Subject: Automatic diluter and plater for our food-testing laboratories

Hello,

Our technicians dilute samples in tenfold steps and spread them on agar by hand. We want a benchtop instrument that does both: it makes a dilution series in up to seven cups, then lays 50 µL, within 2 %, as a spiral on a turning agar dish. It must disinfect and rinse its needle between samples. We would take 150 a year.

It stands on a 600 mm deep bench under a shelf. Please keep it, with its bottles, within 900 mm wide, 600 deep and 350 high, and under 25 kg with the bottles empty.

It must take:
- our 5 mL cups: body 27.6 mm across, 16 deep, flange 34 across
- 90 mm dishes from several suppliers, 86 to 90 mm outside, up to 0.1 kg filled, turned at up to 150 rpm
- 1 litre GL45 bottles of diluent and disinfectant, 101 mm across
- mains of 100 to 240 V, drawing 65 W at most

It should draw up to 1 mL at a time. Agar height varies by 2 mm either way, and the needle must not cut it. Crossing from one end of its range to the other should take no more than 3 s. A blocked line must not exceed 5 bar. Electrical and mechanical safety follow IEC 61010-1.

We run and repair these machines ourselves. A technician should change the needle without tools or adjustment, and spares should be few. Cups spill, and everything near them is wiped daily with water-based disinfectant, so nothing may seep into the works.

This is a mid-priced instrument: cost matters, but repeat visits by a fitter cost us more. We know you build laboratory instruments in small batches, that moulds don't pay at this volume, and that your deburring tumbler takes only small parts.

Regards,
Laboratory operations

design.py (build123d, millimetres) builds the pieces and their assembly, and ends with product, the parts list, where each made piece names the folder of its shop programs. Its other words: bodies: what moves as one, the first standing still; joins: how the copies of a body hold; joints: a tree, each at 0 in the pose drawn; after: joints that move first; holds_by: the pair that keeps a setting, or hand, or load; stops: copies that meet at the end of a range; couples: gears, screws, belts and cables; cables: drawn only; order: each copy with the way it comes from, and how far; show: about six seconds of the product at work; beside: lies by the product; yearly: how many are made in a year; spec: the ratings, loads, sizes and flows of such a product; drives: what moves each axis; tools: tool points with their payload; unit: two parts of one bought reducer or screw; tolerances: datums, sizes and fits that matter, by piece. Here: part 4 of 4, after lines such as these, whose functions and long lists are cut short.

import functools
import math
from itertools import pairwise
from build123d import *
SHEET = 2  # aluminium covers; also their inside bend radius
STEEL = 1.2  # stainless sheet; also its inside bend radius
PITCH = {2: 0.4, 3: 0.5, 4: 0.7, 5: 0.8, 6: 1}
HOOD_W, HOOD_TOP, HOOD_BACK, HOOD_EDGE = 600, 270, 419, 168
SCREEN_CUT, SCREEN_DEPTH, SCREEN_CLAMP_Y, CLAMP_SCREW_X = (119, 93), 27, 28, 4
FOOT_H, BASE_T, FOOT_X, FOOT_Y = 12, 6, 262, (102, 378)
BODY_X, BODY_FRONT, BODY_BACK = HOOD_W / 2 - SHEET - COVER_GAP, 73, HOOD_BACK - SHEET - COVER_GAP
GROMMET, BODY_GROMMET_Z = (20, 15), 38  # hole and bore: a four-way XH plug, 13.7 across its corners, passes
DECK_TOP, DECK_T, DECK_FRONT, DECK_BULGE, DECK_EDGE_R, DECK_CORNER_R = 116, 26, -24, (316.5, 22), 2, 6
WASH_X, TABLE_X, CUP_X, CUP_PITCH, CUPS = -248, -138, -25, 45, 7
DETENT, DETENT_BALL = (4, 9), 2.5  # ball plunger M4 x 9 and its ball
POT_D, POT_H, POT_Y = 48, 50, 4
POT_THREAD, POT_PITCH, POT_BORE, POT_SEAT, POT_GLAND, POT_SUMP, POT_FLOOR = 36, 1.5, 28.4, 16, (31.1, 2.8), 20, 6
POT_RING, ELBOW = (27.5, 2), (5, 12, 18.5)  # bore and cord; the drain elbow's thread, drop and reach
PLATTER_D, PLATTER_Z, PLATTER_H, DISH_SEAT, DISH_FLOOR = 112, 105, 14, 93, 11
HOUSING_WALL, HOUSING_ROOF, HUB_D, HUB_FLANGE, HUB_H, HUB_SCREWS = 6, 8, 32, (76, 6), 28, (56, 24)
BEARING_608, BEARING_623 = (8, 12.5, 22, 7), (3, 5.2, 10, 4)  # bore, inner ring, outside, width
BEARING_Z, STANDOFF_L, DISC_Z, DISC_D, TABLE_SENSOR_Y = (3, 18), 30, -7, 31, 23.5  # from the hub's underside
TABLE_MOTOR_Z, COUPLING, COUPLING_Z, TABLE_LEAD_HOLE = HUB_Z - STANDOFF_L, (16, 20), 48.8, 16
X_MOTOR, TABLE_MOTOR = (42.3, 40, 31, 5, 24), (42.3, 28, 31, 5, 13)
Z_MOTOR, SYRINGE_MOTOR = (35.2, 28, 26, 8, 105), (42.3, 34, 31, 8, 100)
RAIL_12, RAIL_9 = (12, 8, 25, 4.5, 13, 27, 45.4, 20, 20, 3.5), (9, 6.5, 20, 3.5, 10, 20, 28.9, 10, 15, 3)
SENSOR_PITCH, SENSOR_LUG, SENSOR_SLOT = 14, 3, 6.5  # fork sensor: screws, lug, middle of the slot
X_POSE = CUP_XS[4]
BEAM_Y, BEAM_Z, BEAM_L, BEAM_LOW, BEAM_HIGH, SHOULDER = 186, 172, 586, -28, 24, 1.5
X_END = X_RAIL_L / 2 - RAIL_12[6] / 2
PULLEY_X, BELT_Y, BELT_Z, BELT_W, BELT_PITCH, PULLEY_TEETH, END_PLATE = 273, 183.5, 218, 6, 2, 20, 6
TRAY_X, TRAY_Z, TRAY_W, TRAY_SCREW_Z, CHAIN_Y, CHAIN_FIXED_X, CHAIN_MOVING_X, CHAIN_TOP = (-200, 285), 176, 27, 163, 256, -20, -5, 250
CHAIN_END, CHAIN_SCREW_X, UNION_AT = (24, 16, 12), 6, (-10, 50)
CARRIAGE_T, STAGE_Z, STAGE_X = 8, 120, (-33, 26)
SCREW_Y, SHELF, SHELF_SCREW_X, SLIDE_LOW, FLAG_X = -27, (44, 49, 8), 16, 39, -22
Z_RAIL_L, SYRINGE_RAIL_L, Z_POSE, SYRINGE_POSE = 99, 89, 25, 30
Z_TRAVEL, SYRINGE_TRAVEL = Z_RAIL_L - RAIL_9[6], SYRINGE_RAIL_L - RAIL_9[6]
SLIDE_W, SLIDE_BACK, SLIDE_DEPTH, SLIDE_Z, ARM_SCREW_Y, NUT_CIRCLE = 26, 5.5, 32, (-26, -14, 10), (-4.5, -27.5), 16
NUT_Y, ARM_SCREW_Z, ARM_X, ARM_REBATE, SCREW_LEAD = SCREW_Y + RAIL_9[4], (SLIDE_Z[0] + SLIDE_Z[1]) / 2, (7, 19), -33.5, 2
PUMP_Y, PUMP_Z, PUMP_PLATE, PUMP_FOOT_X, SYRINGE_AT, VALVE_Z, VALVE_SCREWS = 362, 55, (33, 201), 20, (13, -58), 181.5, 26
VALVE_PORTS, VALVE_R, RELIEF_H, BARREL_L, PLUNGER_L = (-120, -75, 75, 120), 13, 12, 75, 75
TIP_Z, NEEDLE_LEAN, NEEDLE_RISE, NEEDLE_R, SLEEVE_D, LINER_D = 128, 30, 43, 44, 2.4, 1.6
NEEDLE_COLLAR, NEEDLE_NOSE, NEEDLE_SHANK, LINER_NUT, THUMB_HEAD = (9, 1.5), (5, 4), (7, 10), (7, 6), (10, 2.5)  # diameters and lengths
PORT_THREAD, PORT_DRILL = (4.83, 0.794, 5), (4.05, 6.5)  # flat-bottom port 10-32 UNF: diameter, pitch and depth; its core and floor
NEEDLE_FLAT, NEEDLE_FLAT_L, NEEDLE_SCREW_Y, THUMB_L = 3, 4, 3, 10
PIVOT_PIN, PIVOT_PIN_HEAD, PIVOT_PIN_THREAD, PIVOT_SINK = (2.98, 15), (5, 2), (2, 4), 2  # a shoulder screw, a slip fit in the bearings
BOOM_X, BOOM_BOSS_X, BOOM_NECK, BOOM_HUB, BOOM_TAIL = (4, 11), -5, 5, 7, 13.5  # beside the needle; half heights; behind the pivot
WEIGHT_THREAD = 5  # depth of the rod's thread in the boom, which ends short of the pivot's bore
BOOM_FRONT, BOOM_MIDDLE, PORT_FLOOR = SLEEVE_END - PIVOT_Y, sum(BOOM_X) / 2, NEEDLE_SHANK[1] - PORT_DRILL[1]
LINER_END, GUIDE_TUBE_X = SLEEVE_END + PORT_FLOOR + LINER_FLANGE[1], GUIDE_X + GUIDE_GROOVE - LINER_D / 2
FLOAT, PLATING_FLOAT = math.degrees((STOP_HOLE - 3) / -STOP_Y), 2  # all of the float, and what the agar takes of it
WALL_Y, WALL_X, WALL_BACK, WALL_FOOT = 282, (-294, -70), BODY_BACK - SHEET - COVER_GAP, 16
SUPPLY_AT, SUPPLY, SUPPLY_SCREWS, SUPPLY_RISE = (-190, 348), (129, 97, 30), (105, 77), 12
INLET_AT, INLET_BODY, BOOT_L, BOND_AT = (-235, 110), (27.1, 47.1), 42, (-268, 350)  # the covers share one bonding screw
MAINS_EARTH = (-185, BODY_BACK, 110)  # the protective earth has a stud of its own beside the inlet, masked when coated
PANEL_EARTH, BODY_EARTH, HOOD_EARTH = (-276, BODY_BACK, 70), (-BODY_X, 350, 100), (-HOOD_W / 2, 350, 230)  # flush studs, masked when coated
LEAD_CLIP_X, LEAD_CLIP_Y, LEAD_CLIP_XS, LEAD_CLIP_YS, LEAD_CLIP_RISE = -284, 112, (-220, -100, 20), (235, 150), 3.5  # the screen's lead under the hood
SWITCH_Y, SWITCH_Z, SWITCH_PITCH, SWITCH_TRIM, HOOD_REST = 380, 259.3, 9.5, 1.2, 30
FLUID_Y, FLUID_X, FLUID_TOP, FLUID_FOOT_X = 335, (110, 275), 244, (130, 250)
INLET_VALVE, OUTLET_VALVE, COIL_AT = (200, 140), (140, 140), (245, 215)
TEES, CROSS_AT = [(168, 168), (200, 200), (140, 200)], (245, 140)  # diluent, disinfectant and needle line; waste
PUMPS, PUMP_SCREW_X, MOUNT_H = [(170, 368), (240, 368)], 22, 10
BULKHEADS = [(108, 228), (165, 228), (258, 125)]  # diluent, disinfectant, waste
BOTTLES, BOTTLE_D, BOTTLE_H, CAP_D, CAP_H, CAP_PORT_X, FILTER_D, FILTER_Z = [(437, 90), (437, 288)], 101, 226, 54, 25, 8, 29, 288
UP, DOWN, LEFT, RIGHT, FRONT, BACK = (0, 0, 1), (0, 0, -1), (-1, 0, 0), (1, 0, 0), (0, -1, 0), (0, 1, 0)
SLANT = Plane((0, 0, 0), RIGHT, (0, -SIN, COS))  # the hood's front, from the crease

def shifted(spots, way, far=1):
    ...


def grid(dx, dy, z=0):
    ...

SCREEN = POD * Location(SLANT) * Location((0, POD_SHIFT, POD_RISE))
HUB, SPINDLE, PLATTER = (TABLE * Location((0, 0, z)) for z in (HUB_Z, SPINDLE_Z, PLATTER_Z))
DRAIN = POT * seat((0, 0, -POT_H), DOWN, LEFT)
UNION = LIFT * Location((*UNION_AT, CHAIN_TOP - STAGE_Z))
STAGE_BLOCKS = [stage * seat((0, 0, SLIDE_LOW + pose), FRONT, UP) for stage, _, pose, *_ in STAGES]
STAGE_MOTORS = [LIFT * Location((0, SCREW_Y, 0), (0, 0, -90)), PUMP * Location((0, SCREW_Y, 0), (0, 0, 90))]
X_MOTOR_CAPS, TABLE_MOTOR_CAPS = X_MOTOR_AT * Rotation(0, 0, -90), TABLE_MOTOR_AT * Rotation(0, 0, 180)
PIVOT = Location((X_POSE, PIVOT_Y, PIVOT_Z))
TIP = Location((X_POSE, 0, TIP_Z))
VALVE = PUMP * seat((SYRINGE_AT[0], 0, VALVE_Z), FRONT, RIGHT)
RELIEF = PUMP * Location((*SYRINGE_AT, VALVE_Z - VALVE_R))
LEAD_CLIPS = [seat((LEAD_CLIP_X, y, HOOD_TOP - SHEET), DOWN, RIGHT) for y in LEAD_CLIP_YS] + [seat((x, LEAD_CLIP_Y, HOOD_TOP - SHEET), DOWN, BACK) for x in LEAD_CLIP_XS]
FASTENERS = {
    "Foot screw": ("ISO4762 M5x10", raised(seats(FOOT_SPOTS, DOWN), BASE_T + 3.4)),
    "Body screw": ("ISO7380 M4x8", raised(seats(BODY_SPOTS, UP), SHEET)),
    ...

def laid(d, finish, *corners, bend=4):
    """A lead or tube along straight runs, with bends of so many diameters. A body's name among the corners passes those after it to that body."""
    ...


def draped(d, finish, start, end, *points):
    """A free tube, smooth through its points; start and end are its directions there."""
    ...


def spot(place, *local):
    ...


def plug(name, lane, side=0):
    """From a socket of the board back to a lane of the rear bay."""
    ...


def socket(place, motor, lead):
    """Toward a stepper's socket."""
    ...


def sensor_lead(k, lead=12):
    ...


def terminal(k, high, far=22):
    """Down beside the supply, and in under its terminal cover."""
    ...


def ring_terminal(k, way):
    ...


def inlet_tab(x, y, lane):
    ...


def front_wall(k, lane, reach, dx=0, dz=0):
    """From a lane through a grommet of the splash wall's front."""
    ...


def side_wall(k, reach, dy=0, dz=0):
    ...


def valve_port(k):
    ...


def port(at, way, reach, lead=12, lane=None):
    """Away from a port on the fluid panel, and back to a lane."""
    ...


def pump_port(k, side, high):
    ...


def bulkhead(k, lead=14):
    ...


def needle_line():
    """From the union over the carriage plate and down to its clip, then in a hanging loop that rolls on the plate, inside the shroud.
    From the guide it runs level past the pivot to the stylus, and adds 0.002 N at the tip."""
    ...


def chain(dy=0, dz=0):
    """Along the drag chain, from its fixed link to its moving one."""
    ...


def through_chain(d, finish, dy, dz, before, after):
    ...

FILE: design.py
def bottle_tube(k, *points):
    x, y = BOTTLES[k]
    return draped(4.5, "clear", UP, FRONT, (x + CAP_PORT_X, y, BOTTLE_H + 18), *points, (BULKHEADS[k][0], BODY_BACK + 12, BULKHEADS[k][1]))


MOTOR_LEAD, PAIR, SIGNAL, HOSE, PTFE = (3.5, "black rubber"), (3, "black rubber"), (2.5, "grey rubber"), (3.2, "clear"), (1.6, "white plastic")
CHAIN_LOOP_X = (X_END + X_POSE) / 2 + CHAIN_MOVING_X + CHAIN_END[0] / 2  # just long enough for the right-hand stop
RISER_X = X_POSE + STAGE_X[0] - 6
CLIPPED_Z = HOOD_TOP - SHEET - LEAD_CLIP_RISE
SCREEN_PLUG = spot(SCREEN, 0.5 - SCREEN_CUT[0] / 2, 10, -20)

# Rails:
#   mains 100-240 V, 1.2 A: inlet with switch and 2 A slow fuse, under its boot -> power supply, under its cover (brown, blue); earth -> its own stud on the rear panel -> power supply
#   bonding: screw in the base -> studs of rear panel, lower body and hood
#   24 V, 4.5 A: power supply -> board J1 (red, black), fuse 4 A; feeds the screen and the 5 V converter
#   24 V motor rail, 3 A: board J2 -> hood switch -> J2; lifting the hood cuts every motor, pump and valve
#   5 V, 0.5 A: converter on the board, for the sensors; 3.3 V, 0.1 A: regulator on the board, for the controller
# Drives, each on a four-core lead from a DRV8825 module of 1.5 A a phase, set so that the motor stalls at the drive's peak:
#   X motor 0.6 A: A1, J3; Z motor 0.45 A: A2, J4, through the drag chain; table motor 1 A: A3, J5; syringe motor 0.75 A: A4, J6; valve motor 0.5 A: A5, J7
# Inputs, each on a three-core lead: X sensor J9 and Z sensor J10, through the drag chain; table sensor J11; syringe sensor J12; valve sensor J13
# Low-side outputs of 1 A, each on a two-core lead: flush pump Q1, J14; drain pump Q2, J15; inlet valve Q3, J16; outlet valve Q4, J17
# No lead fits a socket of another pin-out: J1 is a JST VH, J2 a Mini-Fit Jr., J8 a JST PH; motors, sensors and outputs take JST XH of four, three and two ways
# Screen, with the stop key: 24 V and RS-232 on a four-core lead from J8. If the screen falls silent or the controller hangs, its watchdog resets it,
#   and resistors then hold every driver and output off
LEADS = [
    laid(2.5, "brown rubber", *inlet_tab(-7, -15.5, terminal(6, 0)[0][1]), *terminal(6, INLET_AT[1] - 15.5)),
    laid(2.5, "blue rubber", *inlet_tab(7, -15.5, terminal(5, 0)[0][1]), *terminal(5, INLET_AT[1] - 15.5)),
    laid(2.5, "green rubber", *inlet_tab(0, -11.5, 362), (MAINS_EARTH[0], 362, 128), (MAINS_EARTH[0], 410, 128), ring_terminal(3, UP)),
    laid(2.5, "green rubber", ring_terminal(3, DOWN), (MAINS_EARTH[0], 408, 84), (-170, terminal(4, 0)[0][1], 84), *terminal(4, 84)),
    laid(2.5, "green rubber", ring_terminal(4, BACK), (BOND_AT[0], 368, 34), (PANEL_EARTH[0], 402, 44), ring_terminal(0, DOWN)),
    laid(2.5, "green rubber", ring_terminal(4, LEFT), (-284, BOND_AT[1], 36), (-288, BODY_EARTH[1], 76), ring_terminal(1, DOWN)),
    laid(2.5, "green rubber", ring_terminal(4, FRONT), (BOND_AT[0], 332, 36), (-284, 320, 225), (-270, 375, 225), (-270, 375, 140), (-288, HOOD_EARTH[1], 140), (-290, HOOD_EARTH[1], 205), ring_terminal(2, DOWN)),  # slack to lift the hood
    laid(2.2, "red rubber", *plug("supply", 312, 2), (-256, 312, 100), *terminal(1, 100, 20)),
    laid(2.2, "black rubber", *plug("supply", 326, -2), (-259, 326, 96), *terminal(2, 96, 20)),
    *[laid(2.2, "red rubber", *plug("hood switch", 350 + 2 * side, side), (-90, SWITCH_Y + y, 215), *[(WALL_X[1] - STEEL - 3.2, SWITCH_Y + y, SWITCH_Z - z) for z in (30, 9.3)]) for side, y in ((2, 8), (-2, -0.8))],
    laid(*MOTOR_LEAD, *plug("X motor", 330), *front_wall(0, 330, 237, 3)[:1], *socket(X_MOTOR_CAPS, X_MOTOR, 19.85)),
    laid(4, "grey rubber", *plug("screen", 336), *front_wall(0, 336, 236, -3, -4), (-282, 236, 70), (-289, 272, 70),  # slack to lift the hood
         (LEAD_CLIP_X, 272, CLIPPED_Z), (LEAD_CLIP_X, LEAD_CLIP_Y, CLIPPED_Z), (SCREEN_PLUG[0] - 30, LEAD_CLIP_Y, CLIPPED_Z), SCREEN_PLUG),
    laid(*MOTOR_LEAD, *plug("table motor", 330), *front_wall(1, 330, 250, -2), (TABLE_X - 2, 190, BODY_GROMMET_Z - 2), (TABLE_X - 2, 42, BODY_GROMMET_Z - 2), *socket(TABLE_MOTOR_CAPS, TABLE_MOTOR, 7)),
    laid(*SIGNAL, *plug("table sensor", 318), *front_wall(1, 318, 250, 3), (TABLE_X + 2, 190, BODY_GROMMET_Z + 2), (TABLE_X + 2, 39, BODY_GROMMET_Z + 2), *sensor_lead(3)),
    through_chain(*MOTOR_LEAD, -3, 0, [*plug("Z motor", 336), *front_wall(2, 336, CHAIN_Y - 3, -3)], [(RISER_X, 232, 245), (RISER_X, 160, 245), (RISER_X, 160, 135), *socket(STAGE_MOTORS[0], Z_MOTOR, 16)]),
    through_chain(*SIGNAL, 0.5, -2, [*plug("Z sensor", 340), *front_wall(2, 340, CHAIN_Y + 0.5, 2, -3)], [(RISER_X + 3.5, 232, 245), (X_POSE + FLAG_X - 3, 200, 256.5), *sensor_lead(0, 30.4)]),
    through_chain(*SIGNAL, 0.5, 1.5, [*plug("X sensor", 344), *front_wall(2, 344, CHAIN_Y + 0.5, 2, 3)], [(RISER_X - 3.5, 232, 245), (RISER_X, 167, 241), (RISER_X, 167, 105), *sensor_lead(2, 14)]),
    laid(*MOTOR_LEAD, *plug("syringe motor", 324), *side_wall(1, -35, 3, 3), *socket(STAGE_MOTORS[1], SYRINGE_MOTOR, 26)),
    laid(*SIGNAL, *plug("syringe sensor", 321), *side_wall(0, 78, -4, -2), (78, PUMP_Y + SENSOR_SLOT, 180), *sensor_lead(1, 26)),
    laid(*MOTOR_LEAD, *plug("valve motor", 326), *side_wall(0, -32, 1, 3), spot(VALVE, 45, 0, 10), spot(VALVE, 17, 0, 10)),
    laid(*SIGNAL, *plug("valve sensor", 329), *side_wall(0, -40, 3, -2), spot(VALVE, 45, 0, 31), spot(VALVE, 15, 0, 31)),
    *[laid(*PAIR, *plug(name, 312 + 4 * k), *side_wall(1, 92 + 6 * k, -4, 4 * k - 4), (92 + 6 * k, FLUID_Y + 6, 42 + 6 * k), (x, FLUID_Y + 6, 42 + 6 * k), (x, y - 13, 42 + 6 * k)) for k, (name, (x, y)) in enumerate(zip(("flush pump", "drain pump"), PUMPS))],
    *[laid(*PAIR, *plug(name, 320 + 4 * k), *side_wall(1, 80 + 5 * k, 4 * k, -3), (80 + 5 * k, 391, 96 + 5 * k), (x, 391, 96 + 5 * k), (x, 391, z), (x, FLUID_Y + 42, z)) for k, (name, (x, z)) in enumerate(zip(("inlet valve", "outlet valve"), (INLET_VALVE, OUTLET_VALVE)))],
    {"d": 12, "finish": "black plastic", "through": chain()},  # the drag chain's links
]
TUBES = [
    bottle_tube(0, (441, 93, 270), (407, 111, 278), (352, 133, 264), (321, 175, 264), (309, 233, 271), (293, 287, 273), (208, 355, 273), (150, 420, 273), (116, 450, 254)),
    bottle_tube(1, (432, 284, 268), (395, 272, 252), (364, 272, 225), (335, 345, 222), (314, 411, 257), (282, 431, 274), (235, 440, 262), (178, 454, 236)),
    *[draped(4.5, "clear", DOWN, (-0.3, -0.1, -1), (x + CAP_PORT_X, y, BOTTLE_H - 12), (x + 2, y - 2, 130), (x - 24, y - 10, 9)) for x, y in BOTTLES],
    # Inside and behind. Diluent, then disinfectant: each by a tee to the selector valve and to the inlet valve
    laid(*HOSE, *bulkhead(0), *port(TEES[0], RIGHT, 15, 12, 386)[::-1]),
    laid(*PTFE, *port(TEES[0], LEFT, 15, 8, 380), (62, 396, 244), *valve_port(1)[::-1]),
    laid(*HOSE, port(TEES[0], DOWN, 15)[0], *port(INLET_VALVE, LEFT, 18, INLET_VALVE[0] - 18 - TEES[0][0])[::-1]),
    laid(*HOSE, *bulkhead(1), *port(TEES[1], RIGHT, 15, 11, 386)[::-1]),
    laid(*PTFE, *port(TEES[1], LEFT, 15, 8, 376), (150, 376, 260), (-14, 396, 260), *valve_port(2)[::-1]),
    laid(*HOSE, port(TEES[1], DOWN, 15)[0], port(INLET_VALVE, UP, 20)[0]),
    # The flush pump fills the well through the needle until it overflows: first with disinfectant, then with diluent to rinse
    laid(*HOSE, *port(INLET_VALVE, DOWN, 20, 14), *pump_port(0, 1, 106)[::-1]),
    laid(*HOSE, *pump_port(0, -1, 106), *port(OUTLET_VALVE, DOWN, 20, 14)[::-1]),
    laid(*HOSE, port(OUTLET_VALVE, UP, 20)[0], port(TEES[2], DOWN, 15)[0]),
    # The needle line: 0.75 m of bore 1.6 in the coil, 1.3 m of bore 1 and 0.35 m of bore 0.8 ask 0.5 bar of suction at 30 mm/s of plunger
    laid(*PTFE, *valve_port(0), (60, 396, 208), (100, 370, 200), *port(TEES[2], LEFT, 15)[::-1]),
    laid(*PTFE, *port(TEES[2], RIGHT, 15, 8), (163, 368, 215), (COIL_AT[0] - 20.8, 368, COIL_AT[1])),
    through_chain(*PTFE, 3.5, 0, [(COIL_AT[0], FLUID_Y + 8, COIL_AT[1] + 20.8), (COIL_AT[0], FLUID_Y + 8, 254), (COIL_AT[0], 296, 254), (-58, 290, 196), (-62, CHAIN_Y + 3.5, 194)],
                  [spot(UNION, -22, 34, 9), spot(UNION, 0, 34, 9), spot(UNION, 0, 15, 9)]),
    needle_line(),
    # Whichever port is shut or plugged, the relief valve on the syringe opens to the waste, but not when the shared waste hose is blocked: before release it needs a hose of its own
    laid(*PTFE, *[spot(RELIEF, 0, RELIEF_H / 2 + far, -RELIEF_H / 2) for far in (8, 22)], (70, 386, 196), (100, 366, 184), (220, 366, 184), (CROSS_AT[0], 360, 176), *port(CROSS_AT, UP, 15)[::-1]),
    # Waste
    laid(*PTFE, *valve_port(3), (-14, 396, 210), (-14, 342, 190), (100, 342, 178), (100, 362, 178), (212, 362, 178), *port(CROSS_AT, LEFT, 15, 8)[::-1]),
    laid(*HOSE, *[spot(DRAIN, 0, ELBOW[2] + far, ELBOW[1]) for far in (0, 12)], (WASH_X, 60, BODY_GROMMET_Z), (WASH_X, 110, BODY_GROMMET_Z), (WASH_X, 170, 51), (286, 170, 51), (286, 394, 51), (262, 394, 108), *pump_port(1, -1, 108)[::-1]),
    laid(*HOSE, *pump_port(1, 1, 104), *port(CROSS_AT, DOWN, 15)[::-1]),
    laid(*HOSE, *port(CROSS_AT, RIGHT, 15, 14), (274, 372, 134), *bulkhead(2)[::-1]),
    laid(4.5, "clear", (BULKHEADS[2][0], BODY_BACK + 12, BULKHEADS[2][1]), (BULKHEADS[2][0], BODY_BACK + 34, BULKHEADS[2][1]), (BULKHEADS[2][0], BODY_BACK + 40, 6)),  # to the laboratory's waste vessel
]

# The product

MADE = {  # material, finish
    "Hood": ("aluminium 5052-H32", "white paint"), "Lower body": ("aluminium 5052-H32", "white paint"), "Rear panel": ("aluminium 5052-H32", "white paint"),
    "Screen pod": ("PA12", "white paint"), "Cheek": ("PA12", "white paint"), "Syringe cover": ("PA12", "white paint"),
    "Deck": ("ABS", "white plastic"), "Cup holder": ("acetal (POM)", "white plastic"), "Wash block": ("PP", "white plastic"), "Wash pot": ("PP", "white plastic"),
    "Turntable housing": ("ABS", "white plastic"), "Spindle": ("stainless steel 303", "stainless steel"),
    "Dish clip": ("stainless steel 304", "stainless steel"), "Needle sleeve": ("stainless steel 316", "stainless steel"),
    "Pivot spacer": ("brass C360", "brass"), "Counterweight": ("brass C360", "brass"), "Fluid panel": ("aluminium 5052-H32", "aluminium"), "Controller board": ("FR4", "green plastic"),
    **{name: ("stainless steel 304", "stainless steel") for name in ("Position strip", "Chain tray", "Chain bracket", "Flag", "Splash wall", "Belt guard", "Guard lip")},
    **{name: ("aluminium 6061-T6", "aluminium") for name in (
        "Base plate", "Deck bracket", "Upright", "Beam", "Motor plate", "Tensioner", "Carriage plate", "Belt jaw", "Belt cap", "Motor shelf", "Slide", "Boom arm", "Boom",
        "Plunger arm", "Pump plate", "Bearing hub", "Bearing spacer", "Index disc", "Platter", "Inner spacer")},
    "Needle hub": ("stainless steel 316", "stainless steel"), "Lift shroud": ("stainless steel 304", "stainless steel"), "Pivot spring": ("stainless steel 304", "stainless steel"),
    "Tube guide": ("acetal (POM)", "white plastic"), "Clip finger": ("PET", "clear"),
}


def thread(male, d, pitch, start, way, length):
    return {"male": male, "d": d, "pitch": pitch, "from": list(start), "to": list(shifted([start], way, length)[0])}


def tapped(spots, way, m, depth):
    return [thread(False, m, PITCH[m], p, way, depth) for p in spots]


def bought(name, material, finish, grams, **more):
    return {"bought": name, "material": material, "finish": finish, "grams": grams, **more}


def stepper(name, prefix, rotor, motor, grams, **more):
    return {f"{prefix} motor caps": bought(name, "die-cast aluminium", "aluminium", round(0.2 * grams), threads=tapped(grid(motor[2], motor[2]), DOWN, 3, 4.5)),
            f"{prefix} motor stator": bought(name, "laminated steel", "black paint", round(0.55 * grams)),
            f"{prefix} {rotor}": bought(name, "stainless steel 303", "ground steel", round(0.25 * grams), **more)}


def screw_motor(name, prefix, motor, grams):
    holes = tapped(grid(NUT_CIRCLE / math.sqrt(2), NUT_CIRCLE / math.sqrt(2)), DOWN, 3, 3.5)
    return {**stepper(name, prefix, "lead screw", motor, grams, threads=[thread(True, 8, SCREW_LEAD, (0, 0, 3), UP, motor[4] - 3)]),
            f"{prefix} nut": bought(name, "brass", "brass", 14, threads=[thread(False, 8, SCREW_LEAD, (0, 0, -5), UP, 15), *holes])}


def guide(name, prefix, rail, rail_grams, block_grams):
    return {f"{prefix} rail": bought(name, "bearing steel", "ground steel", rail_grams),
            f"{prefix} block": bought(name, "bearing steel", "ground steel", block_grams, threads=tapped(grid(*rail[7:9], rail[4]), DOWN, 3, rail[9]))}


SCREEN_UNIT = "4.3 inch touchscreen panel, 24 V 6 W, RS-232, with gasket"
VALVE_UNIT = "rotary selector valve, four ports and syringe port, PTFE and ceramic, with geared stepper motor 24 V 0.5 N m and index sensor"
SYRINGE_UNIT = "glass metering syringe 1 mL, bore 4.61, 60 mm stroke, PTFE tip, 1/4-28"
IDLER_UNIT = "idler pulley GT2, 20 teeth, 6 mm belt, on two ball bearings, bore 5"
PIVOT_UNIT = "stainless flanged ball bearing SF623ZZ, 3 x 10 x 4, flange 11.5 x 1, oiled"
DISH_UNIT = "Petri dish 90 x 14 with agar"
DETENT_UNIT = "ball plunger M4 x 9 with slot, stainless, ball 2.5, stroke 0.8, 4 to 9 N"
SUPPLY_UNIT = "enclosed power supply 24 V 108 W, 4.5 A, 129 x 97 x 30, with terminal cover"
SEALANT = "cleanroom sealant, MS polymer"  # bonds to ABS and to powder coat without a primer
CAP_UNIT = "GL45 cap with two stainless ports"

BOUGHT = {
    **stepper("hybrid stepper motor NEMA 17, 40 long, 1.8 deg, 1.5 A, 0.42 N m, with plug", "X", "motor rotor", X_MOTOR, 280),
    **stepper("hybrid stepper motor NEMA 17, 28 long, 1.8 deg, 1 A, 0.2 N m, with plug", "Table", "motor rotor", TABLE_MOTOR, 180),
    **screw_motor("lead screw stepper motor 14 x 28, Tr8 x 2, 105 long, 1 A, 0.12 N m", "Z", Z_MOTOR, 160),
    **screw_motor("lead screw stepper motor 17 x 34, Tr8 x 2, 100 long, 1.3 A, 0.26 N m", "Syringe", SYRINGE_MOTOR, 250),
    **guide("profile rail and carriage miniature 12, long, 548 long, 3.72 kN", "X", RAIL_12, 356, 54),
    **guide("profile rail and carriage miniature 9, standard, 99 long, 1.86 kN", "Z", RAIL_9, 38, 16),
    **guide("profile rail and carriage miniature 9, standard, 89 long, 1.86 kN", "Syringe", RAIL_9, 34, 16),
    "Spindle bearing outer ring": {"bought": "BEARING 608"}, "Spindle bearing inner ring": {"bought": "BEARING 608"},
    "Pivot bearing outer ring": bought(PIVOT_UNIT, "stainless steel 420", "ground steel", 1.4), "Pivot bearing inner ring": bought(PIVOT_UNIT, "stainless steel 420", "ground steel", 0.4),
    "Pot O-ring": {"bought": "ORING 27.5x2", "material": "rubber EPDM"}, "Hub O-ring": {"bought": "ORING 29.5x1.5", "material": "rubber EPDM"},
    "Seat O-ring": bought("O-ring 66 x 1.5", "rubber EPDM", "black rubber", 0.4),

    "Holder detent": bought(DETENT_UNIT, "stainless steel 303", "stainless steel", 0.6, threads=[thread(True, DETENT[0], PITCH[DETENT[0]], (0, 0, 0), DOWN, DETENT[1])]),
    "Detent ball": bought(DETENT_UNIT, "stainless steel 420", "ground steel", 0.06),
    "Well tube": bought("PEEK tube 1/16 inch, bore 1, 36 long", "PEEK", "#b9a27c plastic", 0.1),
    "Liner nut": bought("flangeless nut 10-32 for 1.6 mm tube, knurled, with a hollow cone for its ferrule", "PEEK", "#b9a27c plastic", 0.3,
                        threads=[thread(True, *PORT_THREAD[:2], (0, 0, NEEDLE_SHANK[1] + 1), DOWN, PORT_THREAD[2] + 1 - 1.5 * PORT_THREAD[1])]),
    "Ferrule": bought("flat-bottom ferrule for 1.6 mm tube in a 10-32 port", "ETFE", "white plastic", 0.04),
    "Thumb screw": bought("knurled thumb screw M3 x 10, low, head 10 x 2.5, PEEK", "PEEK", "#b9a27c plastic", 0.3, threads=[thread(True, 3, PITCH[3], (0, 0, 0), DOWN, THUMB_L)]),
    "Pivot pin": bought("precision shoulder screw for bearings, shoulder 3 x 15 ground to 2.975-2.987, thread M2 x 4, head 5 x 2", "stainless steel 303", "ground steel", 1.2,
                        threads=[thread(True, PIVOT_PIN_THREAD[0], PITCH[PIVOT_PIN_THREAD[0]], (0, 0, -PIVOT_PIN[1]), DOWN, PIVOT_PIN_THREAD[1])]),
    "Guide washer": bought("large or penny washer ISO7093 M3, 9 x 0.8", "stainless steel A2", "stainless steel", 0.3),
    "Deck seal": bought(f"{SEALANT}, bead 6 wide", "MS polymer rubber", "white rubber", 14), "Housing seal": bought(f"{SEALANT}, joint 1.5 wide", "MS polymer rubber", "white rubber", 3),
    "Bore circlip": bought("bore circlip DIN 472 22 x 1, groove 23 x 1.1", "spring steel", "blackened steel", 1, flexible=True),
    "Shaft circlip": bought("shaft circlip DIN 471 8 x 0.8, groove 7.6 x 0.9", "spring steel", "blackened steel", 0.2, flexible=True),
    "V-ring": bought("V-ring seal V-12A", "rubber EPDM", "black rubber", 0.5),
    "Foot": bought("rubber foot 25 x 12, screw hole M5, 14 kg", "rubber", "black rubber", 6),
    "Buffer": bought("rubber stop buffer 10 x 9.5, recessed for an M3 screw", "rubber", "black rubber", 0.7),
    "Body grommet": bought("rubber grommet for a 20 mm hole, 20 x 15, 2 mm panel", "rubber", "black rubber", 1.5, flexible=True),
    "Wall grommet": bought("rubber grommet for a 20 mm hole, 20 x 15, 1.2 mm panel", "rubber", "black rubber", 1.5, flexible=True),
    "Lock washer": bought("spring lock washer M3, DIN 127 B, 3.1 x 6.2 x 0.8", "spring steel", "stainless steel", 0.1),
    "Hub spring washer": bought("spring lock washer M4, DIN 127 B, 4.1 x 7.6 x 0.9", "spring steel", "stainless steel", 0.2),
    "Toothed washer": bought("serrated lock washer M4, DIN 6798 A, 4.3 x 8 x 0.5", "spring steel", "zinc steel", 0.1),
    "Earth terminal": bought("crimp ring terminal M4 for the earth wire", "copper", "tin", 0.3),
    "Motor standoff": bought("male-female hexagon standoff M3 x 30 + 4, 5.5 across flats, brass", "brass", "brass", 6, threads=[thread(True, 3, 0.5, (0, 0, 0), DOWN, 4), *tapped([(0, 0, STANDOFF_L)], DOWN, 3, 7)]),
    "Coupling": bought("flexible beam coupling 16 x 20, bores 5 and 8, 0.5 N m", "aluminium", "aluminium", 8, threads=tapped([(8, 0, 4)], LEFT, 3, 5.5) + tapped([(8, 0, COUPLING[1] - 4)], LEFT, 3, 4)),
    "Drive pulley": bought("timing pulley GT2, 20 teeth, 6 mm belt, bore 5", "aluminium 6061", "aluminium", 6, threads=tapped([(8, 0, 3.5)], LEFT, 3, 5.5) + tapped([(0, 8, 3.5)], FRONT, 3, 5.5)),
    "Idler pulley": bought(IDLER_UNIT, "aluminium 6061", "aluminium", 3), "Idler inner race": bought(IDLER_UNIT, "bearing steel", "ground steel", 1.3),
    "Idler spacer": bought("round spacer M5 x 8, plain, outside 7", "stainless steel", "stainless steel", 1),
    "Timing belt": bought("timing belt GT2, round-tooth 2 mm, 6 wide, open, 1132 long", "rubber", "black rubber", 9, flexible=True),
    "Chain end link": bought("end link of a drag chain 10 x 12, bend radius 28", "PA6", "black plastic", 2),
    "Home sensor": bought("fork light sensor, home switch, 5 mm slot, 5 V", "PBT", "black plastic", 4),
    "Needle liner": bought("PTFE tube 1.6 x 0.8, one end flanged 3.6, the tip bevelled at 32 degrees", "PTFE", "white plastic", 0.3, flexible=True),
    "Tube clip": bought("nylon P-clip 1.6 mm, 6 wide, M3", "PA6", "white plastic", 0.1),
    "Needle union": bought("union with two 1/4-28 ports, nuts and ferrules, with mounting thread", "PEEK", "#b9a27c plastic", 4, threads=tapped([(0, 0, 0)], UP, 3, 5)),
    "Lead clip": bought("self-adhesive cable clip 4 mm, 12 x 12", "PA6", "white plastic", 0.5),
    "Syringe barrel": bought(SYRINGE_UNIT, "glass", "clear", 14, threads=[thread(True, 6.35, 0.907, (0, 0, 0), UP, 5)]),
    "Syringe plunger": bought(SYRINGE_UNIT, "stainless steel 316", "stainless steel", 7, threads=tapped([(0, 0, 0)], UP, 3, 5)),
    "Selector valve": bought(VALVE_UNIT, "aluminium and PTFE", "dark grey paint", 230, threads=[*tapped(grid(VALVE_SCREWS, VALVE_SCREWS), UP, 3, 6), thread(False, 6.35, 0.907, (0, -VALVE_R, -SYRINGE_AT[1]), BACK, 5)]),
    "Valve rotor": bought(VALVE_UNIT, "ceramic", "stainless steel", 12),
    "Pump": bought("diaphragm liquid pump 24 V 4 W, 100 mL a minute, 4 bar, PP and EPDM head, 1/4-28 ports", "PP", "dark grey plastic", 110),
    "Rubber mount": bought("rubber buffer mount 10 x 10 M4, stud 6 mm and tapped hole", "rubber and zinc steel", "black rubber", 4, threads=[thread(True, 4, 0.7, (0, 0, 0), DOWN, BASE_T), *tapped([(0, 0, MOUNT_H)], DOWN, 4, 6.5)]),
    "Isolation valve": bought("solenoid isolation valve 2/2, 24 V 2.6 W, 6 bar, PEEK and EPDM, 1/4-28 ports", "PEEK", "#b9a27c plastic", 55, threads=tapped([(-6, 0, 0), (6, 0, 0)], UP, 3, 5)),
    "Inlet valve": bought("solenoid isolation valve 3/2, 24 V 2.6 W, 6 bar, PEEK and EPDM, 1/4-28 ports", "PEEK", "#b9a27c plastic", 58, threads=tapped([(-6, 0, 0), (6, 0, 0)], UP, 3, 5)),  # open to the diluent when off
    "Relief valve": bought("flow-through pressure relief valve 3 bar within 10 %, PEEK and EPDM, swept bore 1, 1/4-28 stud, port and outlet", "PEEK", "#b9a27c plastic", 8,
                           threads=[thread(True, 6.35, 0.907, (0, 0, 0), UP, 5), thread(False, 6.35, 0.907, (0, 0, -RELIEF_H), UP, 5)]),
    "Tee": bought("tee with three 1/4-28 ports, nuts and ferrules, with mounting thread", "PEEK", "#b9a27c plastic", 4, threads=tapped([(0, 0, 0)], UP, 3, 5)),
    "Cross": bought("cross with four 1/4-28 ports, nuts and ferrules, with mounting thread", "PEEK", "#b9a27c plastic", 5, threads=tapped([(0, 0, 0)], UP, 3, 5)),
    "Holding coil": bought("holding coil 1.5 mL, PTFE tube 3.2 x 1.6 on its bobbin, 1/4-28 ends", "PTFE", "white plastic", 40, threads=tapped([(0, 0, 0)], UP, 4, 7)),
    "Bulkhead union": bought("bulkhead union M10 x 1, 1/4-28 port to a barb for 3 mm bore hose", "PP", "white plastic", 2, threads=[thread(True, 10, 1, (0, 0, 0), DOWN, 10)]),
    "Drain fitting": bought("push-in swivel elbow M6 for 3.2 mm tube, PP, with its EPDM seals", "PP", "white plastic", 1.5, threads=[thread(True, 6, PITCH[6], (0, 0, 0), DOWN, ELBOW[0])]),
    "Power supply": bought(SUPPLY_UNIT, "aluminium", "aluminium", 340, threads=tapped(grid(*SUPPLY_SCREWS), UP, 3, 2)),  # its maker allows screws 2 deep
    "Terminal cover": bought(SUPPLY_UNIT, "PC", "clear", 2),
    "Supply spacer": bought("round spacer M3 x 12, plain, outside 6", "aluminium", "aluminium", 0.7),
    "Inlet boot": bought("insulating boot for a fused C14 inlet", "soft PVC", "black rubber", 8, flexible=True),
    "Mains inlet": bought("IEC appliance inlet with switch and fuse, C14, 10 A, screwed", "PA6", "black plastic", 30),
    "Hood switch": bought("lever microswitch 20 x 10, 5 A at 30 V DC, as the hood interlock", "PBT", "black plastic", 2),
    "Touchscreen": bought(SCREEN_UNIT, "ABS", "#77766f plastic", 220), "Display": bought(SCREEN_UNIT, "glass", "#5d9fc0 plastic", 20),
    "Screen clamp": bought("panel clamp of the touchscreen, tapped M3", "zinc steel", "zinc steel", 3, threads=tapped([(CLAMP_SCREW_X, 0, -12)], DOWN, 3, 4)),
    "Petri dish": bought(DISH_UNIT, "PS", "clear", 8, prop=True), "Agar": bought(DISH_UNIT, "agar", "#8a6f3c plastic", 25, prop=True),
    "Cup": bought("sterile sample cup 27 x 16 with flange 34, for 5 mL", "PS", "clear", 1, prop=True),
    "Sample": bought("liquid sample, 5 mL", "water", "#8c3f33 plastic", 5, prop=True), "Dilution": bought("diluted sample, 5 mL", "water", "#b0935a plastic", 5, prop=True),
    "Bottle": bought("laboratory bottle 1 litre, GL45, borosilicate", "glass", "clear", 560, threads=[thread(True, 45, 4, (0, 0, BOTTLE_H), DOWN, 22)]),
    "Bottle cap": bought(CAP_UNIT, "PP", "#2b45b0 plastic", 14, threads=[thread(False, 45, 4, (0, 0, 0), DOWN, CAP_H - 5)]),
    "Cap insert": bought(CAP_UNIT, "stainless steel 316", "stainless steel", 34),
    "Vent tube": bought("silicone tube 5 x 3", "silicone", "clear", 0.7),
    "Vent filter": bought("vent filter 25 mm, 0.2 um PTFE membrane", "PP", "#eaa39a plastic", 3),
}

PIECES = {**{name: {"folder": name.lower().replace(" ", "_"), "material": material, "finish": finish} for name, (material, finish) in MADE.items()},
          **BOUGHT, **{name: {"bought": standard} for name, (standard, _) in FASTENERS.items()}}
for wet in ("Wash block screw", "Drive pin", "Clip screw", "Shroud screw", "Hood screw", "Panel side screw", "Cover screw"):  # spills and disinfectant reach these
    PIECES[wet]["material"] = "stainless steel A2"
PIECES["Clip finger"]["flexible"] = True
PIECES["Boom"]["threads"] = tapped([(BOOM_MIDDLE, BOOM_TAIL, 0)], FRONT, 3, WEIGHT_THREAD) + tapped([(BOOM_X[1], BOOM_FRONT + NEEDLE_SCREW_Y, 0)], LEFT, 3, BOOM_X[1] - NEEDLE_SHANK[0] / 2)
PIECES["Wash pot"]["threads"] = [thread(True, POT_THREAD, POT_PITCH, (0, 0, 3), UP, 8)]
PIECES["Deck"]["threads"] = [thread(False, POT_THREAD, POT_PITCH, (WASH_X, POT_Y, -DECK_T), UP, POT_SEAT - 2.5)]


def some(name, first=1, last=None):
    """The names of copies; all of a fastener if no numbers are given."""
    return [f"{name}-{k}" for k in range(first, (last or len(FASTENERS[name][1])) + 1)]


def share(name, k, shares=2):
    """Those copies of a fastener that belong to the k-th of its assemblies."""
    count = len(FASTENERS[name][1]) // shares
    return some(name, (k - 1) * count + 1, k * count)


def one(*names):
    return [f"{name}-1" for name in names]


def put(names, way=None, travel=40, **more):
    names = [names] if isinstance(names, str) else names
    return {"put": names, "from": list(way), "travel": travel, **more} if way else {"put": names, **more}


def drive(names):
    """Steps that put fasteners in along their own axes."""
    ways = {}
    for name in names:
        kind, _, k = name.rpartition("-")
        standard, places = FASTENERS[kind]
        way = Plane(places[int(k) - 1]).z_dir * (-1 if standard.startswith(("STANDOFF", "ISO2338 4")) else 1)
        ways.setdefault((tuple(round(v, 4) + 0.0 for v in way), float(standard.partition("x")[2] or 6) + 2), []).append(name)
    return [put(names, way, travel) for (way, travel), names in ways.items()]


def group(name, way, travel, *steps, **more):
    return [{"group": name, "steps": list(steps)}, put(f"@{name}", way, travel, **more)]


def earth_stud(k, inward):
    return [put(f"Earth stud-{k}", -Vector(inward), 12), *[put(f"{name}-{k}", inward, 12) for name in ("Toothed washer", "Earth terminal", "Earth nut")]]


FLAG_SCREWS = {1: one("Flag screw", "Guide screw"), 2: some("Flag screw", 2)}


def slide_copies(k, prefix):
    return [*one(f"{prefix} block", f"{prefix} nut"), f"Slide-{k}", f"Flag-{k}", *FLAG_SCREWS[k], *[n for name in ("Slide screw", "Nut screw", "Arm screw") for n in share(name, k)]]


def stage_fixed(k, prefix, out):
    """What stands still on a screw stage's plate. out: where its rail faces."""
    return [put(f"{prefix} rail-1", out), *drive(some(f"{prefix} rail screw")), put(f"Buffer-{2 * k + 1}", out), *drive([f"Buffer screw-{2 * k + 1}"]),
            put(f"Home sensor-{k}", out), *drive(share("Sensor screw", k, 4)),
            *group(f"{prefix} drive", out, 70, put(one(f"{prefix} motor caps", f"{prefix} motor stator", f"{prefix} lead screw", f"{prefix} nut")), put(f"Motor shelf-{k}", UP, 120), *drive(share("Stage motor screw", k))),
            *drive(share("Shelf screw", k))]


def stage_moving(k, prefix, side, stop, on_flag=()):
    """The block runs on from the rail's top end, the upper stop goes in, and the slide follows."""
    return [put(f"{prefix} block-1", UP, 80), *stop,
            put(f"Slide-{k}", UP, 110), *drive(share("Slide screw", k) + share("Nut screw", k)), put(f"Flag-{k}", side), *on_flag, put(FLAG_SCREWS[k], side, 24)]


LIFT_BODY = [*slide_copies(1, "Z"), *one("Tube guide", "Guide washer", "Boom arm", "Pivot pin", "Pivot spring", "Pivot spacer", "Stop pin"), *some("Pivot bearing inner ring", 1, 2)]
BOOM_BODY = [*one("Boom", "Needle hub", "Needle sleeve", "Needle liner", "Ferrule", "Liner nut", "Thumb screw", "Weight rod", "Counterweight", "Weight lock nut"), *some("Pivot bearing outer ring", 1, 2)]


def bearing(name, k):
    return [f"{name} outer ring-{k}", f"{name} inner ring-{k}"]


ORDER = [
    put("Base plate-1"), put(some("Foot", 1, 4), DOWN), *drive(some("Foot screw")),
    *group("lower body", UP, 60, put("Lower body-1"), *drive(some("Body nut")), *earth_stud(2, RIGHT), put(some("Body grommet", 1, 2), FRONT, 10),
           *group("left cheek", LEFT, 30, put("Cheek-1"), *drive(share("Cheek insert", 1))), *group("right cheek", RIGHT, 30, put("Cheek-2"), *drive(share("Cheek insert", 2))), *drive(some("Cheek screw"))),
    *drive(some("Body screw")),
    put(some("Deck bracket", 1, 3), path=[[0, 110, 0], [0, 0, 180]]), *drive(some("Bracket screw")),
    *[step for k in (1, 2) for step in group(f"upright {k}", UP, 180, put(f"Upright-{k}"), *drive([f"Dowel-{k}"]))], *drive(some("Upright screw")),
    *group("deck", FRONT, 120, put("Deck-1"), *drive(some("Deck insert")), put(some("Cup holder", 1, CUPS), UP), put(some("Holder detent", 1, CUPS) + some("Detent ball", 1, CUPS), FRONT, 14),
           *group("wash block", UP, 60, put("Wash block-1"), *drive(some("Wash block insert")), put("Well tube-1", DOWN, 10)), *drive(some("Wash block screw")),
           put("Pot O-ring-1", DOWN), put("Wash pot-1", DOWN), put("Drain fitting-1", DOWN, 10),
           *group("housing", DOWN, 40, put("Turntable housing-1"), put("Seat O-ring-1", UP, 10)),
           # The drive pin is pressed into the bare spindle, with an anvil under its head. The spindle then goes in first and stands on its head, so that each bearing is pressed on by its inner ring
           *group("turntable", DOWN, 110, put("Bearing hub-1"), put("Hub O-ring-1", UP, 12), *group("spindle", UP, 60, put("Spindle-1"), *drive(one("Drive pin")), put("V-ring-1", DOWN, 60)),
                  put(bearing("Spindle bearing", 2), DOWN, 50), put(one("Bearing spacer", "Inner spacer"), DOWN), put(bearing("Spindle bearing", 1), DOWN), put("Bore circlip-1", DOWN),
                  put("Shaft circlip-1", DOWN), put("Index disc-1", DOWN), *drive(some("Disc set screw")),
                  put("Home sensor-4", BACK), *drive(share("Sensor screw", 4, 4)),
                  *group("table drive", DOWN, 40, put(one("Table motor caps", "Table motor stator", "Table motor rotor")), put(some("Motor standoff", 1, 4), UP), put("Coupling-1", UP), *drive(share("Coupling set screw", 1))),
                  *drive(some("Standoff screw") + share("Coupling set screw", 2))),
           put(some("Hub spring washer", 1, 4), DOWN), *drive(some("Hub screw")),
           put("Housing seal-1", in_place="poured"), *drive(["Magnet-1"]),
           *group("platter", UP, 30, put("Platter-1"), *drive(["Magnet-2"]), put(some("Clip finger", 1, 3), UP), put(some("Dish clip", 1, 3), UP), *drive(some("Clip screw")))),
    *drive(some("Deck screw")), put("Deck seal-1", in_place="poured"), put(some("Cup", 1, CUPS), UP), put(one("Sample", "Dilution"), UP),
    *group("X axis", UP, 80, put("Beam-1"), put("X rail-1", FRONT), *drive(some("X rail screw")), put("X block-1", RIGHT, 170),
           put(some("Buffer", 1, 2), FRONT), *drive(some("Buffer screw", 1, 2)), put("Position strip-1", DOWN), *drive(some("Strip screw")), put("Guard lip-1", UP), *drive(some("Lip screw")),
           *group("X drive", UP, 80, put("Motor plate-1"), put(one("X motor caps", "X motor stator", "X motor rotor"), BACK), *drive(some("X motor screw")), put("Drive pulley-1", FRONT), *drive(some("Pulley set screw"))),
           *group("idler", UP, 80, put("Tensioner-1"), put("Idler spacer-1", FRONT), put(one("Idler pulley", "Idler inner race"), FRONT), *drive(some("Idler screw"))),
           *drive(some("End plate screw"))),
    *drive(some("Beam screw")),
    *group("head", None, 0, put("Carriage plate-1"), put("Belt jaw-1", BACK), *drive(some("Jaw screw")), *stage_fixed(1, "Z", FRONT), put("Tube clip-1", FRONT), *drive(one("Tube clip screw")), path=[[0, -24, 0], [0, 0, 180]]),
    *drive(some("Carriage screw")), *stage_moving(1, "Z", LEFT, [put("Buffer-4", FRONT, 12), *drive(["Buffer screw-4"])], [put("Tube guide-1", LEFT), put("Guide washer-1", LEFT)]),
    *group("boom", UP, 120, put("Boom arm-1"), put("Stop pin-1", LEFT),
           *group("needle", LEFT, 30, put("Boom-1"), put(bearing("Pivot bearing", 1), LEFT), put(bearing("Pivot bearing", 2), RIGHT), *drive(one("Weight rod")), put("Counterweight-1", BACK), put("Weight lock nut-1", BACK),
                  *group("stylus", FRONT, 30, put("Needle hub-1"), put("Needle sleeve-1", FRONT, 10), put("Needle liner-1", in_place="threaded")), put("Thumb screw-1", RIGHT, 12), put("Ferrule-1", BACK, 12), put("Liner nut-1", path=[[0, 6, 0], [-20, 0, 0]]),
                  *group("pivot pin", LEFT, 30, put("Pivot pin-1"), put("Pivot spring-1", RIGHT, 30)), put("Pivot spacer-1", RIGHT))),
    *drive(share("Arm screw", 1)), put("Lift shroud-1", UP, 140), *drive(some("Shroud screw", 1, 4)), put("Shroud screw-5", path=[[0, -10, 0], [-45, 0, 0], [0, 0, 160]]),
    put("Home sensor-3", path=[[0, 0, -20], [0, 40, 0]]), *drive(share("Sensor screw", 3, 4)),
    put("Timing belt-1", in_place="wound"), put("Belt cap-1", BACK), *drive(some("Belt cap screw")), put("Belt guard-1", UP, 80), *drive(some("Guard screw")),
    *group("tray", BACK, 60, put("Chain tray-1"), *drive(share("Chain nut", 1)), put("Chain end link-1", UP), *drive(share("Chain screw", 1))), *drive(some("Tray screw")),
    *group("chain bracket", UP, 40, put("Chain bracket-1"), *drive(share("Chain nut", 2)), put("Chain end link-2", DOWN), put("Needle union-1", UP), *drive(share("Chain screw", 2) + some("Union screw"))),
    *drive(some("Chain bracket screw")),
    *group("syringe pump", BACK, 80, put("Pump plate-1"), *stage_fixed(2, "Syringe", BACK), *stage_moving(2, "Syringe", RIGHT, drive(one("Syringe stop"))),
           put(one("Selector valve", "Valve rotor"), BACK), *drive(some("Valve screw")), put("Relief valve-1", DOWN, 8),
           put(one("Syringe barrel", "Syringe plunger"), path=[[0, 0, -8], [0, 40, 0]]), put("Plunger arm-1", LEFT), *drive(share("Arm screw", 2)), put("Lock washer-1", DOWN, 10), *drive(some("Plunger screw"))),
    *drive(some("Pump plate screw")),
    put(some("Rubber mount", 1, 4), UP), put(some("Pump", 1, 2), UP), *drive(some("Pump screw")),
    *group("fluid panel", UP, 240, put("Fluid panel-1"), put([*one("Inlet valve", "Isolation valve", "Holding coil", "Cross"), *some("Tee", 1, len(TEES))], BACK), *drive(some("Fitting screw") + some("Coil screw"))),
    *drive(some("Fluid panel screw")),
    *group("splash wall", UP, 250, put("Splash wall-1"), *drive(some("Board standoff")), put(some("Wall grommet", 1, 3), FRONT, 10), put(some("Wall grommet", 4, 5), RIGHT, 10),
           put("Hood switch-1", LEFT), *drive(some("Switch screw") + some("Switch nut"))),
    *drive(some("Wall screw")),
    put(some("Supply spacer", 1, 4), UP), put(one("Power supply", "Terminal cover"), BACK, 130), *drive(some("Supply screw")), put("Toothed washer-5", UP), put("Earth terminal-5", UP), *drive(some("Earth screw")),
    put("Controller board-1", BACK, 140), *drive(some("Board screw")),
    *group("rear panel", BACK, 50, put("Rear panel-1"), *drive(some("Panel nut") + some("Inlet nut")), put(["Mains inlet-1", *some("Bulkhead union", 1, 3)], BACK), *drive(some("Inlet screw")),
           put(some("Bulkhead nut"), FRONT, 20), *earth_stud(1, FRONT), *earth_stud(4, FRONT), put("Inlet boot-1", FRONT)),
    put(some("Panel foot screw"), UP, 260), *drive(some("Panel side screw")),
    *group("hood", UP, 130, put("Hood-1"), *earth_stud(3, RIGHT), put(some("Lead clip", 1, len(LEAD_CLIPS)), DOWN),
           *group("pod", UP, 60, put("Screen pod-1"), *drive(some("Pod insert")), put(one("Touchscreen", "Display"), tuple(SLANT.z_dir)),
                  *[put(some("Screen clamp", k, k + 1), path=[list(SLANT.z_dir * 2.1), [far, 0, 0], list(SLANT.z_dir * -30)]) for k, far in ((1, -4.2), (3, 4.2))], *drive(some("Clamp screw"))),
           *drive(some("Pod screw"))),
    *drive(some("Hood screw")), put("Syringe cover-1", BACK), *drive(some("Cover screw")),
    put(one("Petri dish", "Agar"), path=[[0, 0, 16], [0, -110, 0]]),
    put(some("Bottle", 1, 2), RIGHT, 110), put([*some("Bottle cap", 1, 2), *some("Cap insert", 1, 2)], UP), put(some("Vent tube", 1, 2), UP), put(some("Vent filter", 1, 2), UP),
]

PRESSED = {"Body nut": "Lower body-1", "Panel nut": "Rear panel-1", "Inlet nut": "Rear panel-1", "Board standoff": "Splash wall-1", "Pod insert": "Screen pod-1", "Deck insert": "Deck-1", "Wash block insert": "Wash block-1", "Stop pin": "Boom arm-1",
           "Drive pin": "Spindle-1", "Syringe stop": "Pump plate-1"}
JOINS = [
    *[[name, host, "press"] for kind, host in PRESSED.items() for name in some(kind)],
    *[[name, host, "press"] for kind, hosts in (("Cheek insert", ("Cheek-1", "Cheek-2")), ("Chain nut", ("Chain tray-1", "Chain bracket-1")), ("Dowel", ("Upright-1", "Upright-2"))) for k, host in enumerate(hosts, 1) for name in share(kind, k)],
    *[[name, host, "press"] for name, host in zip(some("Earth stud"), one("Rear panel", "Lower body", "Hood", "Rear panel"))],
    *[[name, "Hood-1", "glue"] for name in some("Lead clip", 1, len(LEAD_CLIPS))],
    *[[name, "Spindle-1", "press"] for name in some("Spindle bearing inner ring", 1, 2)],
    ["Magnet-1", "Spindle-1", "glue"], ["Magnet-2", "Platter-1", "glue"], ["Magnet-2", "Magnet-1", "magnet"],
    *[[f"{seal}-1", f"{host}-1", "glue"] for seal, hosts in (("Deck seal", ("Deck", "Lower body")), ("Housing seal", ("Deck", "Turntable housing"))) for host in hosts],
    *[[name, "Boom-1", "glue"] for name in some("Pivot bearing outer ring", 1, 2)], ["Display-1", "Touchscreen-1", "glue"],
    ["Pivot bearing inner ring-2", "Pivot pin-1", "glue"],  # the fixed ring: its retaining compound cures while the spring holds it against the spacer; the left ring slides
    ["V-ring-1", "Spindle-1", "press"], ["Well tube-1", "Wash block-1", "press"], ["Inlet boot-1", "Mains inlet-1", "press"],
    ["Needle sleeve-1", "Needle hub-1", "solder"],  # silver braze
    *[[f"Vent tube-{k}", f"{host}-{k}", "press"] for k in (1, 2) for host in ("Cap insert", "Vent filter")],
    *[[f"Cup-{k}", f"Cup holder-{k}", "rests"] for k in range(1, CUPS + 1)], ["Petri dish-1", "Platter-1", "rests"], ["Sample-1", "Cup-1", "rests"], ["Dilution-1", "Cup-2", "rests"],
]

product = {
    "name": "Microbial diluter and spiral plater",
    "yearly": 150,
    "pieces": PIECES,
    "bodies": {
        "frame": [],
        "drive pulley": [*one("X motor rotor", "Drive pulley"), *some("Pulley set screw")],
        "idler": one("Idler pulley"),
        "carriage": [*one("X block", "Carriage plate", "Belt jaw", "Belt cap", "Chain bracket", "Needle union", "Union screw", "Motor shelf", "Z rail", "Z motor caps", "Z motor stator", "Home sensor", "Lift shroud", "Tube clip"), "Home sensor-3", "Chain end link-2", *some("Buffer", 3, 4),
                     *[n for name in ("Carriage screw", "Jaw screw", "Belt cap screw", "Z rail screw", "Chain bracket screw", "Shroud screw", "Tube clip screw") for n in some(name)],
                     *some("Buffer screw", 3, 4), *share("Shelf screw", 1), *share("Stage motor screw", 1), *share("Sensor screw", 1, 4), *share("Sensor screw", 3, 4), *share("Chain nut", 2), *share("Chain screw", 2)],
        "lift screw": one("Z lead screw"),
        "lift": LIFT_BODY,
        "boom": BOOM_BODY,
        "turntable": [*one("Spindle", "V-ring", "Inner spacer", "Shaft circlip", "Index disc", "Disc set screw", "Coupling", "Table motor rotor", "Platter", "Petri dish", "Agar"), *some("Spindle bearing inner ring", 1, 2),
                      *some("Dish clip", 1, 3), *some("Clip finger", 1, 3), *some("Coupling set screw"), *some("Drive pin"), *some("Magnet"), *some("Clip screw")],
        "syringe screw": one("Syringe lead screw"),
        "plunger": [*slide_copies(2, "Syringe"), *one("Plunger arm", "Syringe plunger", "Lock washer", "Plunger screw")],
        "valve rotor": one("Valve rotor"),
    },
    "joins": JOINS,
    "joints": [
        {"name": "x", "type": "slide", "on": "frame", "moves": "carriage", "at": [X_POSE, BEAM_Y - RAIL_12[4] / 2, BEAM_Z], "axis": RIGHT, "range": [-X_END - X_POSE, X_END - X_POSE], "after": {"z": 40}},
        {"name": "drive pulley", "type": "hinge", "on": "frame", "moves": "drive pulley", "at": [-PULLEY_X, BELT_Y, BELT_Z], "axis": FRONT},
        {"name": "idler", "type": "hinge", "on": "frame", "moves": "idler", "at": [PULLEY_X, BELT_Y, BELT_Z], "axis": FRONT},
        {"name": "z", "type": "slide", "on": "carriage", "moves": "lift", "at": spot(STAGE_BLOCKS[0], 0, 0, 5), "axis": UP, "range": [-Z_POSE, Z_TRAVEL - Z_POSE], "after": {"x": WASH_X - X_POSE}},
        {"name": "lift screw", "type": "hinge", "on": "carriage", "moves": "lift screw", "at": spot(STAGE_MOTORS[0], 0, 0, 0), "axis": UP},
        {"name": "float", "type": "hinge", "on": "lift", "moves": "boom", "at": spot(PIVOT, 0, 0, 0), "axis": LEFT, "range": [0, FLOAT], "holds_by": "load"},
        {"name": "turntable", "type": "hinge", "on": "frame", "moves": "turntable", "at": spot(SPINDLE, 0, 0, -10), "axis": UP},
        {"name": "syringe", "type": "slide", "on": "frame", "moves": "plunger", "at": spot(STAGE_BLOCKS[1], 0, 0, 5), "axis": UP, "range": [-SYRINGE_POSE, SYRINGE_TRAVEL - SYRINGE_POSE]},
        {"name": "syringe screw", "type": "hinge", "on": "frame", "moves": "syringe screw", "at": spot(STAGE_MOTORS[1], 0, 0, 0), "axis": UP},
        {"name": "valve", "type": "hinge", "on": "frame", "moves": "valve rotor", "at": spot(VALVE, 0, 0, 40), "axis": FRONT, "range": [0, VALVE_PORTS[-1] - VALVE_PORTS[0]]},
    ],
    "stops": [
        *[{"joint": joint, "at": at, "between": [f"{prefix} block-1", f"Buffer-{k}"]} for joint, prefix, first, ends in (
            ("x", "X", 1, (-X_END - X_POSE, X_END - X_POSE)), ("z", "Z", 3, (-Z_POSE, Z_TRAVEL - Z_POSE)), ("syringe", "Syringe", 5, (-SYRINGE_POSE,))) for k, at in enumerate(ends, first)],
        {"joint": "syringe", "at": SYRINGE_TRAVEL - SYRINGE_POSE, "between": one("Plunger arm", "Syringe stop")},
        *[{"joint": "float", "at": at, "between": one("Boom", "Stop pin")} for at in (0, FLOAT)],
    ],
    "couples": [
        {"follows": "drive pulley", "drive": "x", "ratio": 360 / (PULLEY_TEETH * BELT_PITCH), "between": one("Drive pulley", "Belt cap"), "belt": "Timing belt-1"},
        {"follows": "idler", "drive": "drive pulley", "between": one("Idler pulley", "Drive pulley"), "belt": "Timing belt-1"},
        {"follows": "lift screw", "drive": "z", "ratio": -360 / SCREW_LEAD, "between": one("Z lead screw", "Z nut"), "unit": True},
        {"follows": "syringe screw", "drive": "syringe", "ratio": -360 / SCREW_LEAD, "between": one("Syringe lead screw", "Syringe nut"), "unit": True},
    ],
    "drives": [
        {"joint": "x", "by": one("X motor stator", "X motor rotor"), "rated": 20, "peak": 26, "speed": 200},
        {"joint": "z", "by": one("Z motor stator", "Z lead screw"), "rated": 30, "peak": 60, "speed": 40},
        {"joint": "turntable", "by": one("Table motor stator", "Table motor rotor"), "rated": 0.1, "peak": 0.2, "speed": 900},
        {"joint": "syringe", "by": one("Syringe motor stator", "Syringe lead screw"), "rated": 100, "peak": 150, "speed": 30},
        {"joint": "valve", "by": one("Selector valve", "Valve rotor"), "rated": 0.3, "peak": 0.5, "speed": 300},
    ],
    "tools": [{"on": "Needle liner-1", "at": [X_POSE, 0, TIP_Z], "payload_kg": 0.001}, {"on": "Platter-1", "at": spot(PLATTER, 0, 0, DISH_FLOOR), "payload_kg": 0.1}],
    "tolerances": {
        "Bearing hub": {"general": "ISO 2768-mK", "datums": [[25, 0, HUB_FLANGE[1]], [BEARING_608[2] / 2, 0, BEARING_Z[1] + 3]],
                        "features": [{"at": [BEARING_608[2] / 2, 0, BEARING_Z[1] + 3], "size": "H7", "ra": 0.8}]},
        "Spindle": {"general": "ISO 2768-mK", "datums": [[-5, 0, 0], [-BEARING_608[0] / 2, 0, -3]], "features": [{"at": [-BEARING_608[0] / 2, 0, -3], "size": [0, 0.007], "ra": 0.4}]},  # k5
    },
    "beside": [n for name in ("Bottle", "Bottle cap", "Cap insert", "Vent tube", "Vent filter") for n in some(name, 1, 2)],
    "cables": LEADS + TUBES,
    "order": ORDER,
    "show": [
        {"move": {"syringe": -20}, "seconds": 1.2},  # draws the dilution from cup 5
        {"move": {"z": 25}, "seconds": 0.6},
        {"move": {"x": TABLE_X + 6.5 - X_POSE}, "seconds": 1.4},
        {"move": {"z": -10.3, "float": PLATING_FLOAT}, "seconds": 0.9},  # the tip's bevel lies flat on the agar
        {"move": {"turntable": -1800, "x": TABLE_X + 38 - X_POSE, "syringe": -17}, "seconds": 2.4, "steady": True},
        {"move": {"z": 25, "float": 0}, "seconds": 0.9},
        {"move": {"x": WASH_X - X_POSE}, "seconds": 0.8},
        {"move": {"z": -22, "syringe": 20}, "seconds": 1.4},  # empties the line into the well
        {"move": {"valve": 195}, "seconds": 0.7},  # turns to the disinfectant
    ],
    "spec": {"grams": 18700, "volts": 230, "watts": 65,  # mass: an estimate, 17.5 kg and two empty bottles
             "flows": [{"of": "water", "bar": 5, "in": spot(TIP, 0, LINER_END - 1, NEEDLE_RISE), "out": spot(TIP * Rotation(-NEEDLE_LEAN, 0, 0), 0, 0, 1), "bore": LINER_D / 2}]},
}
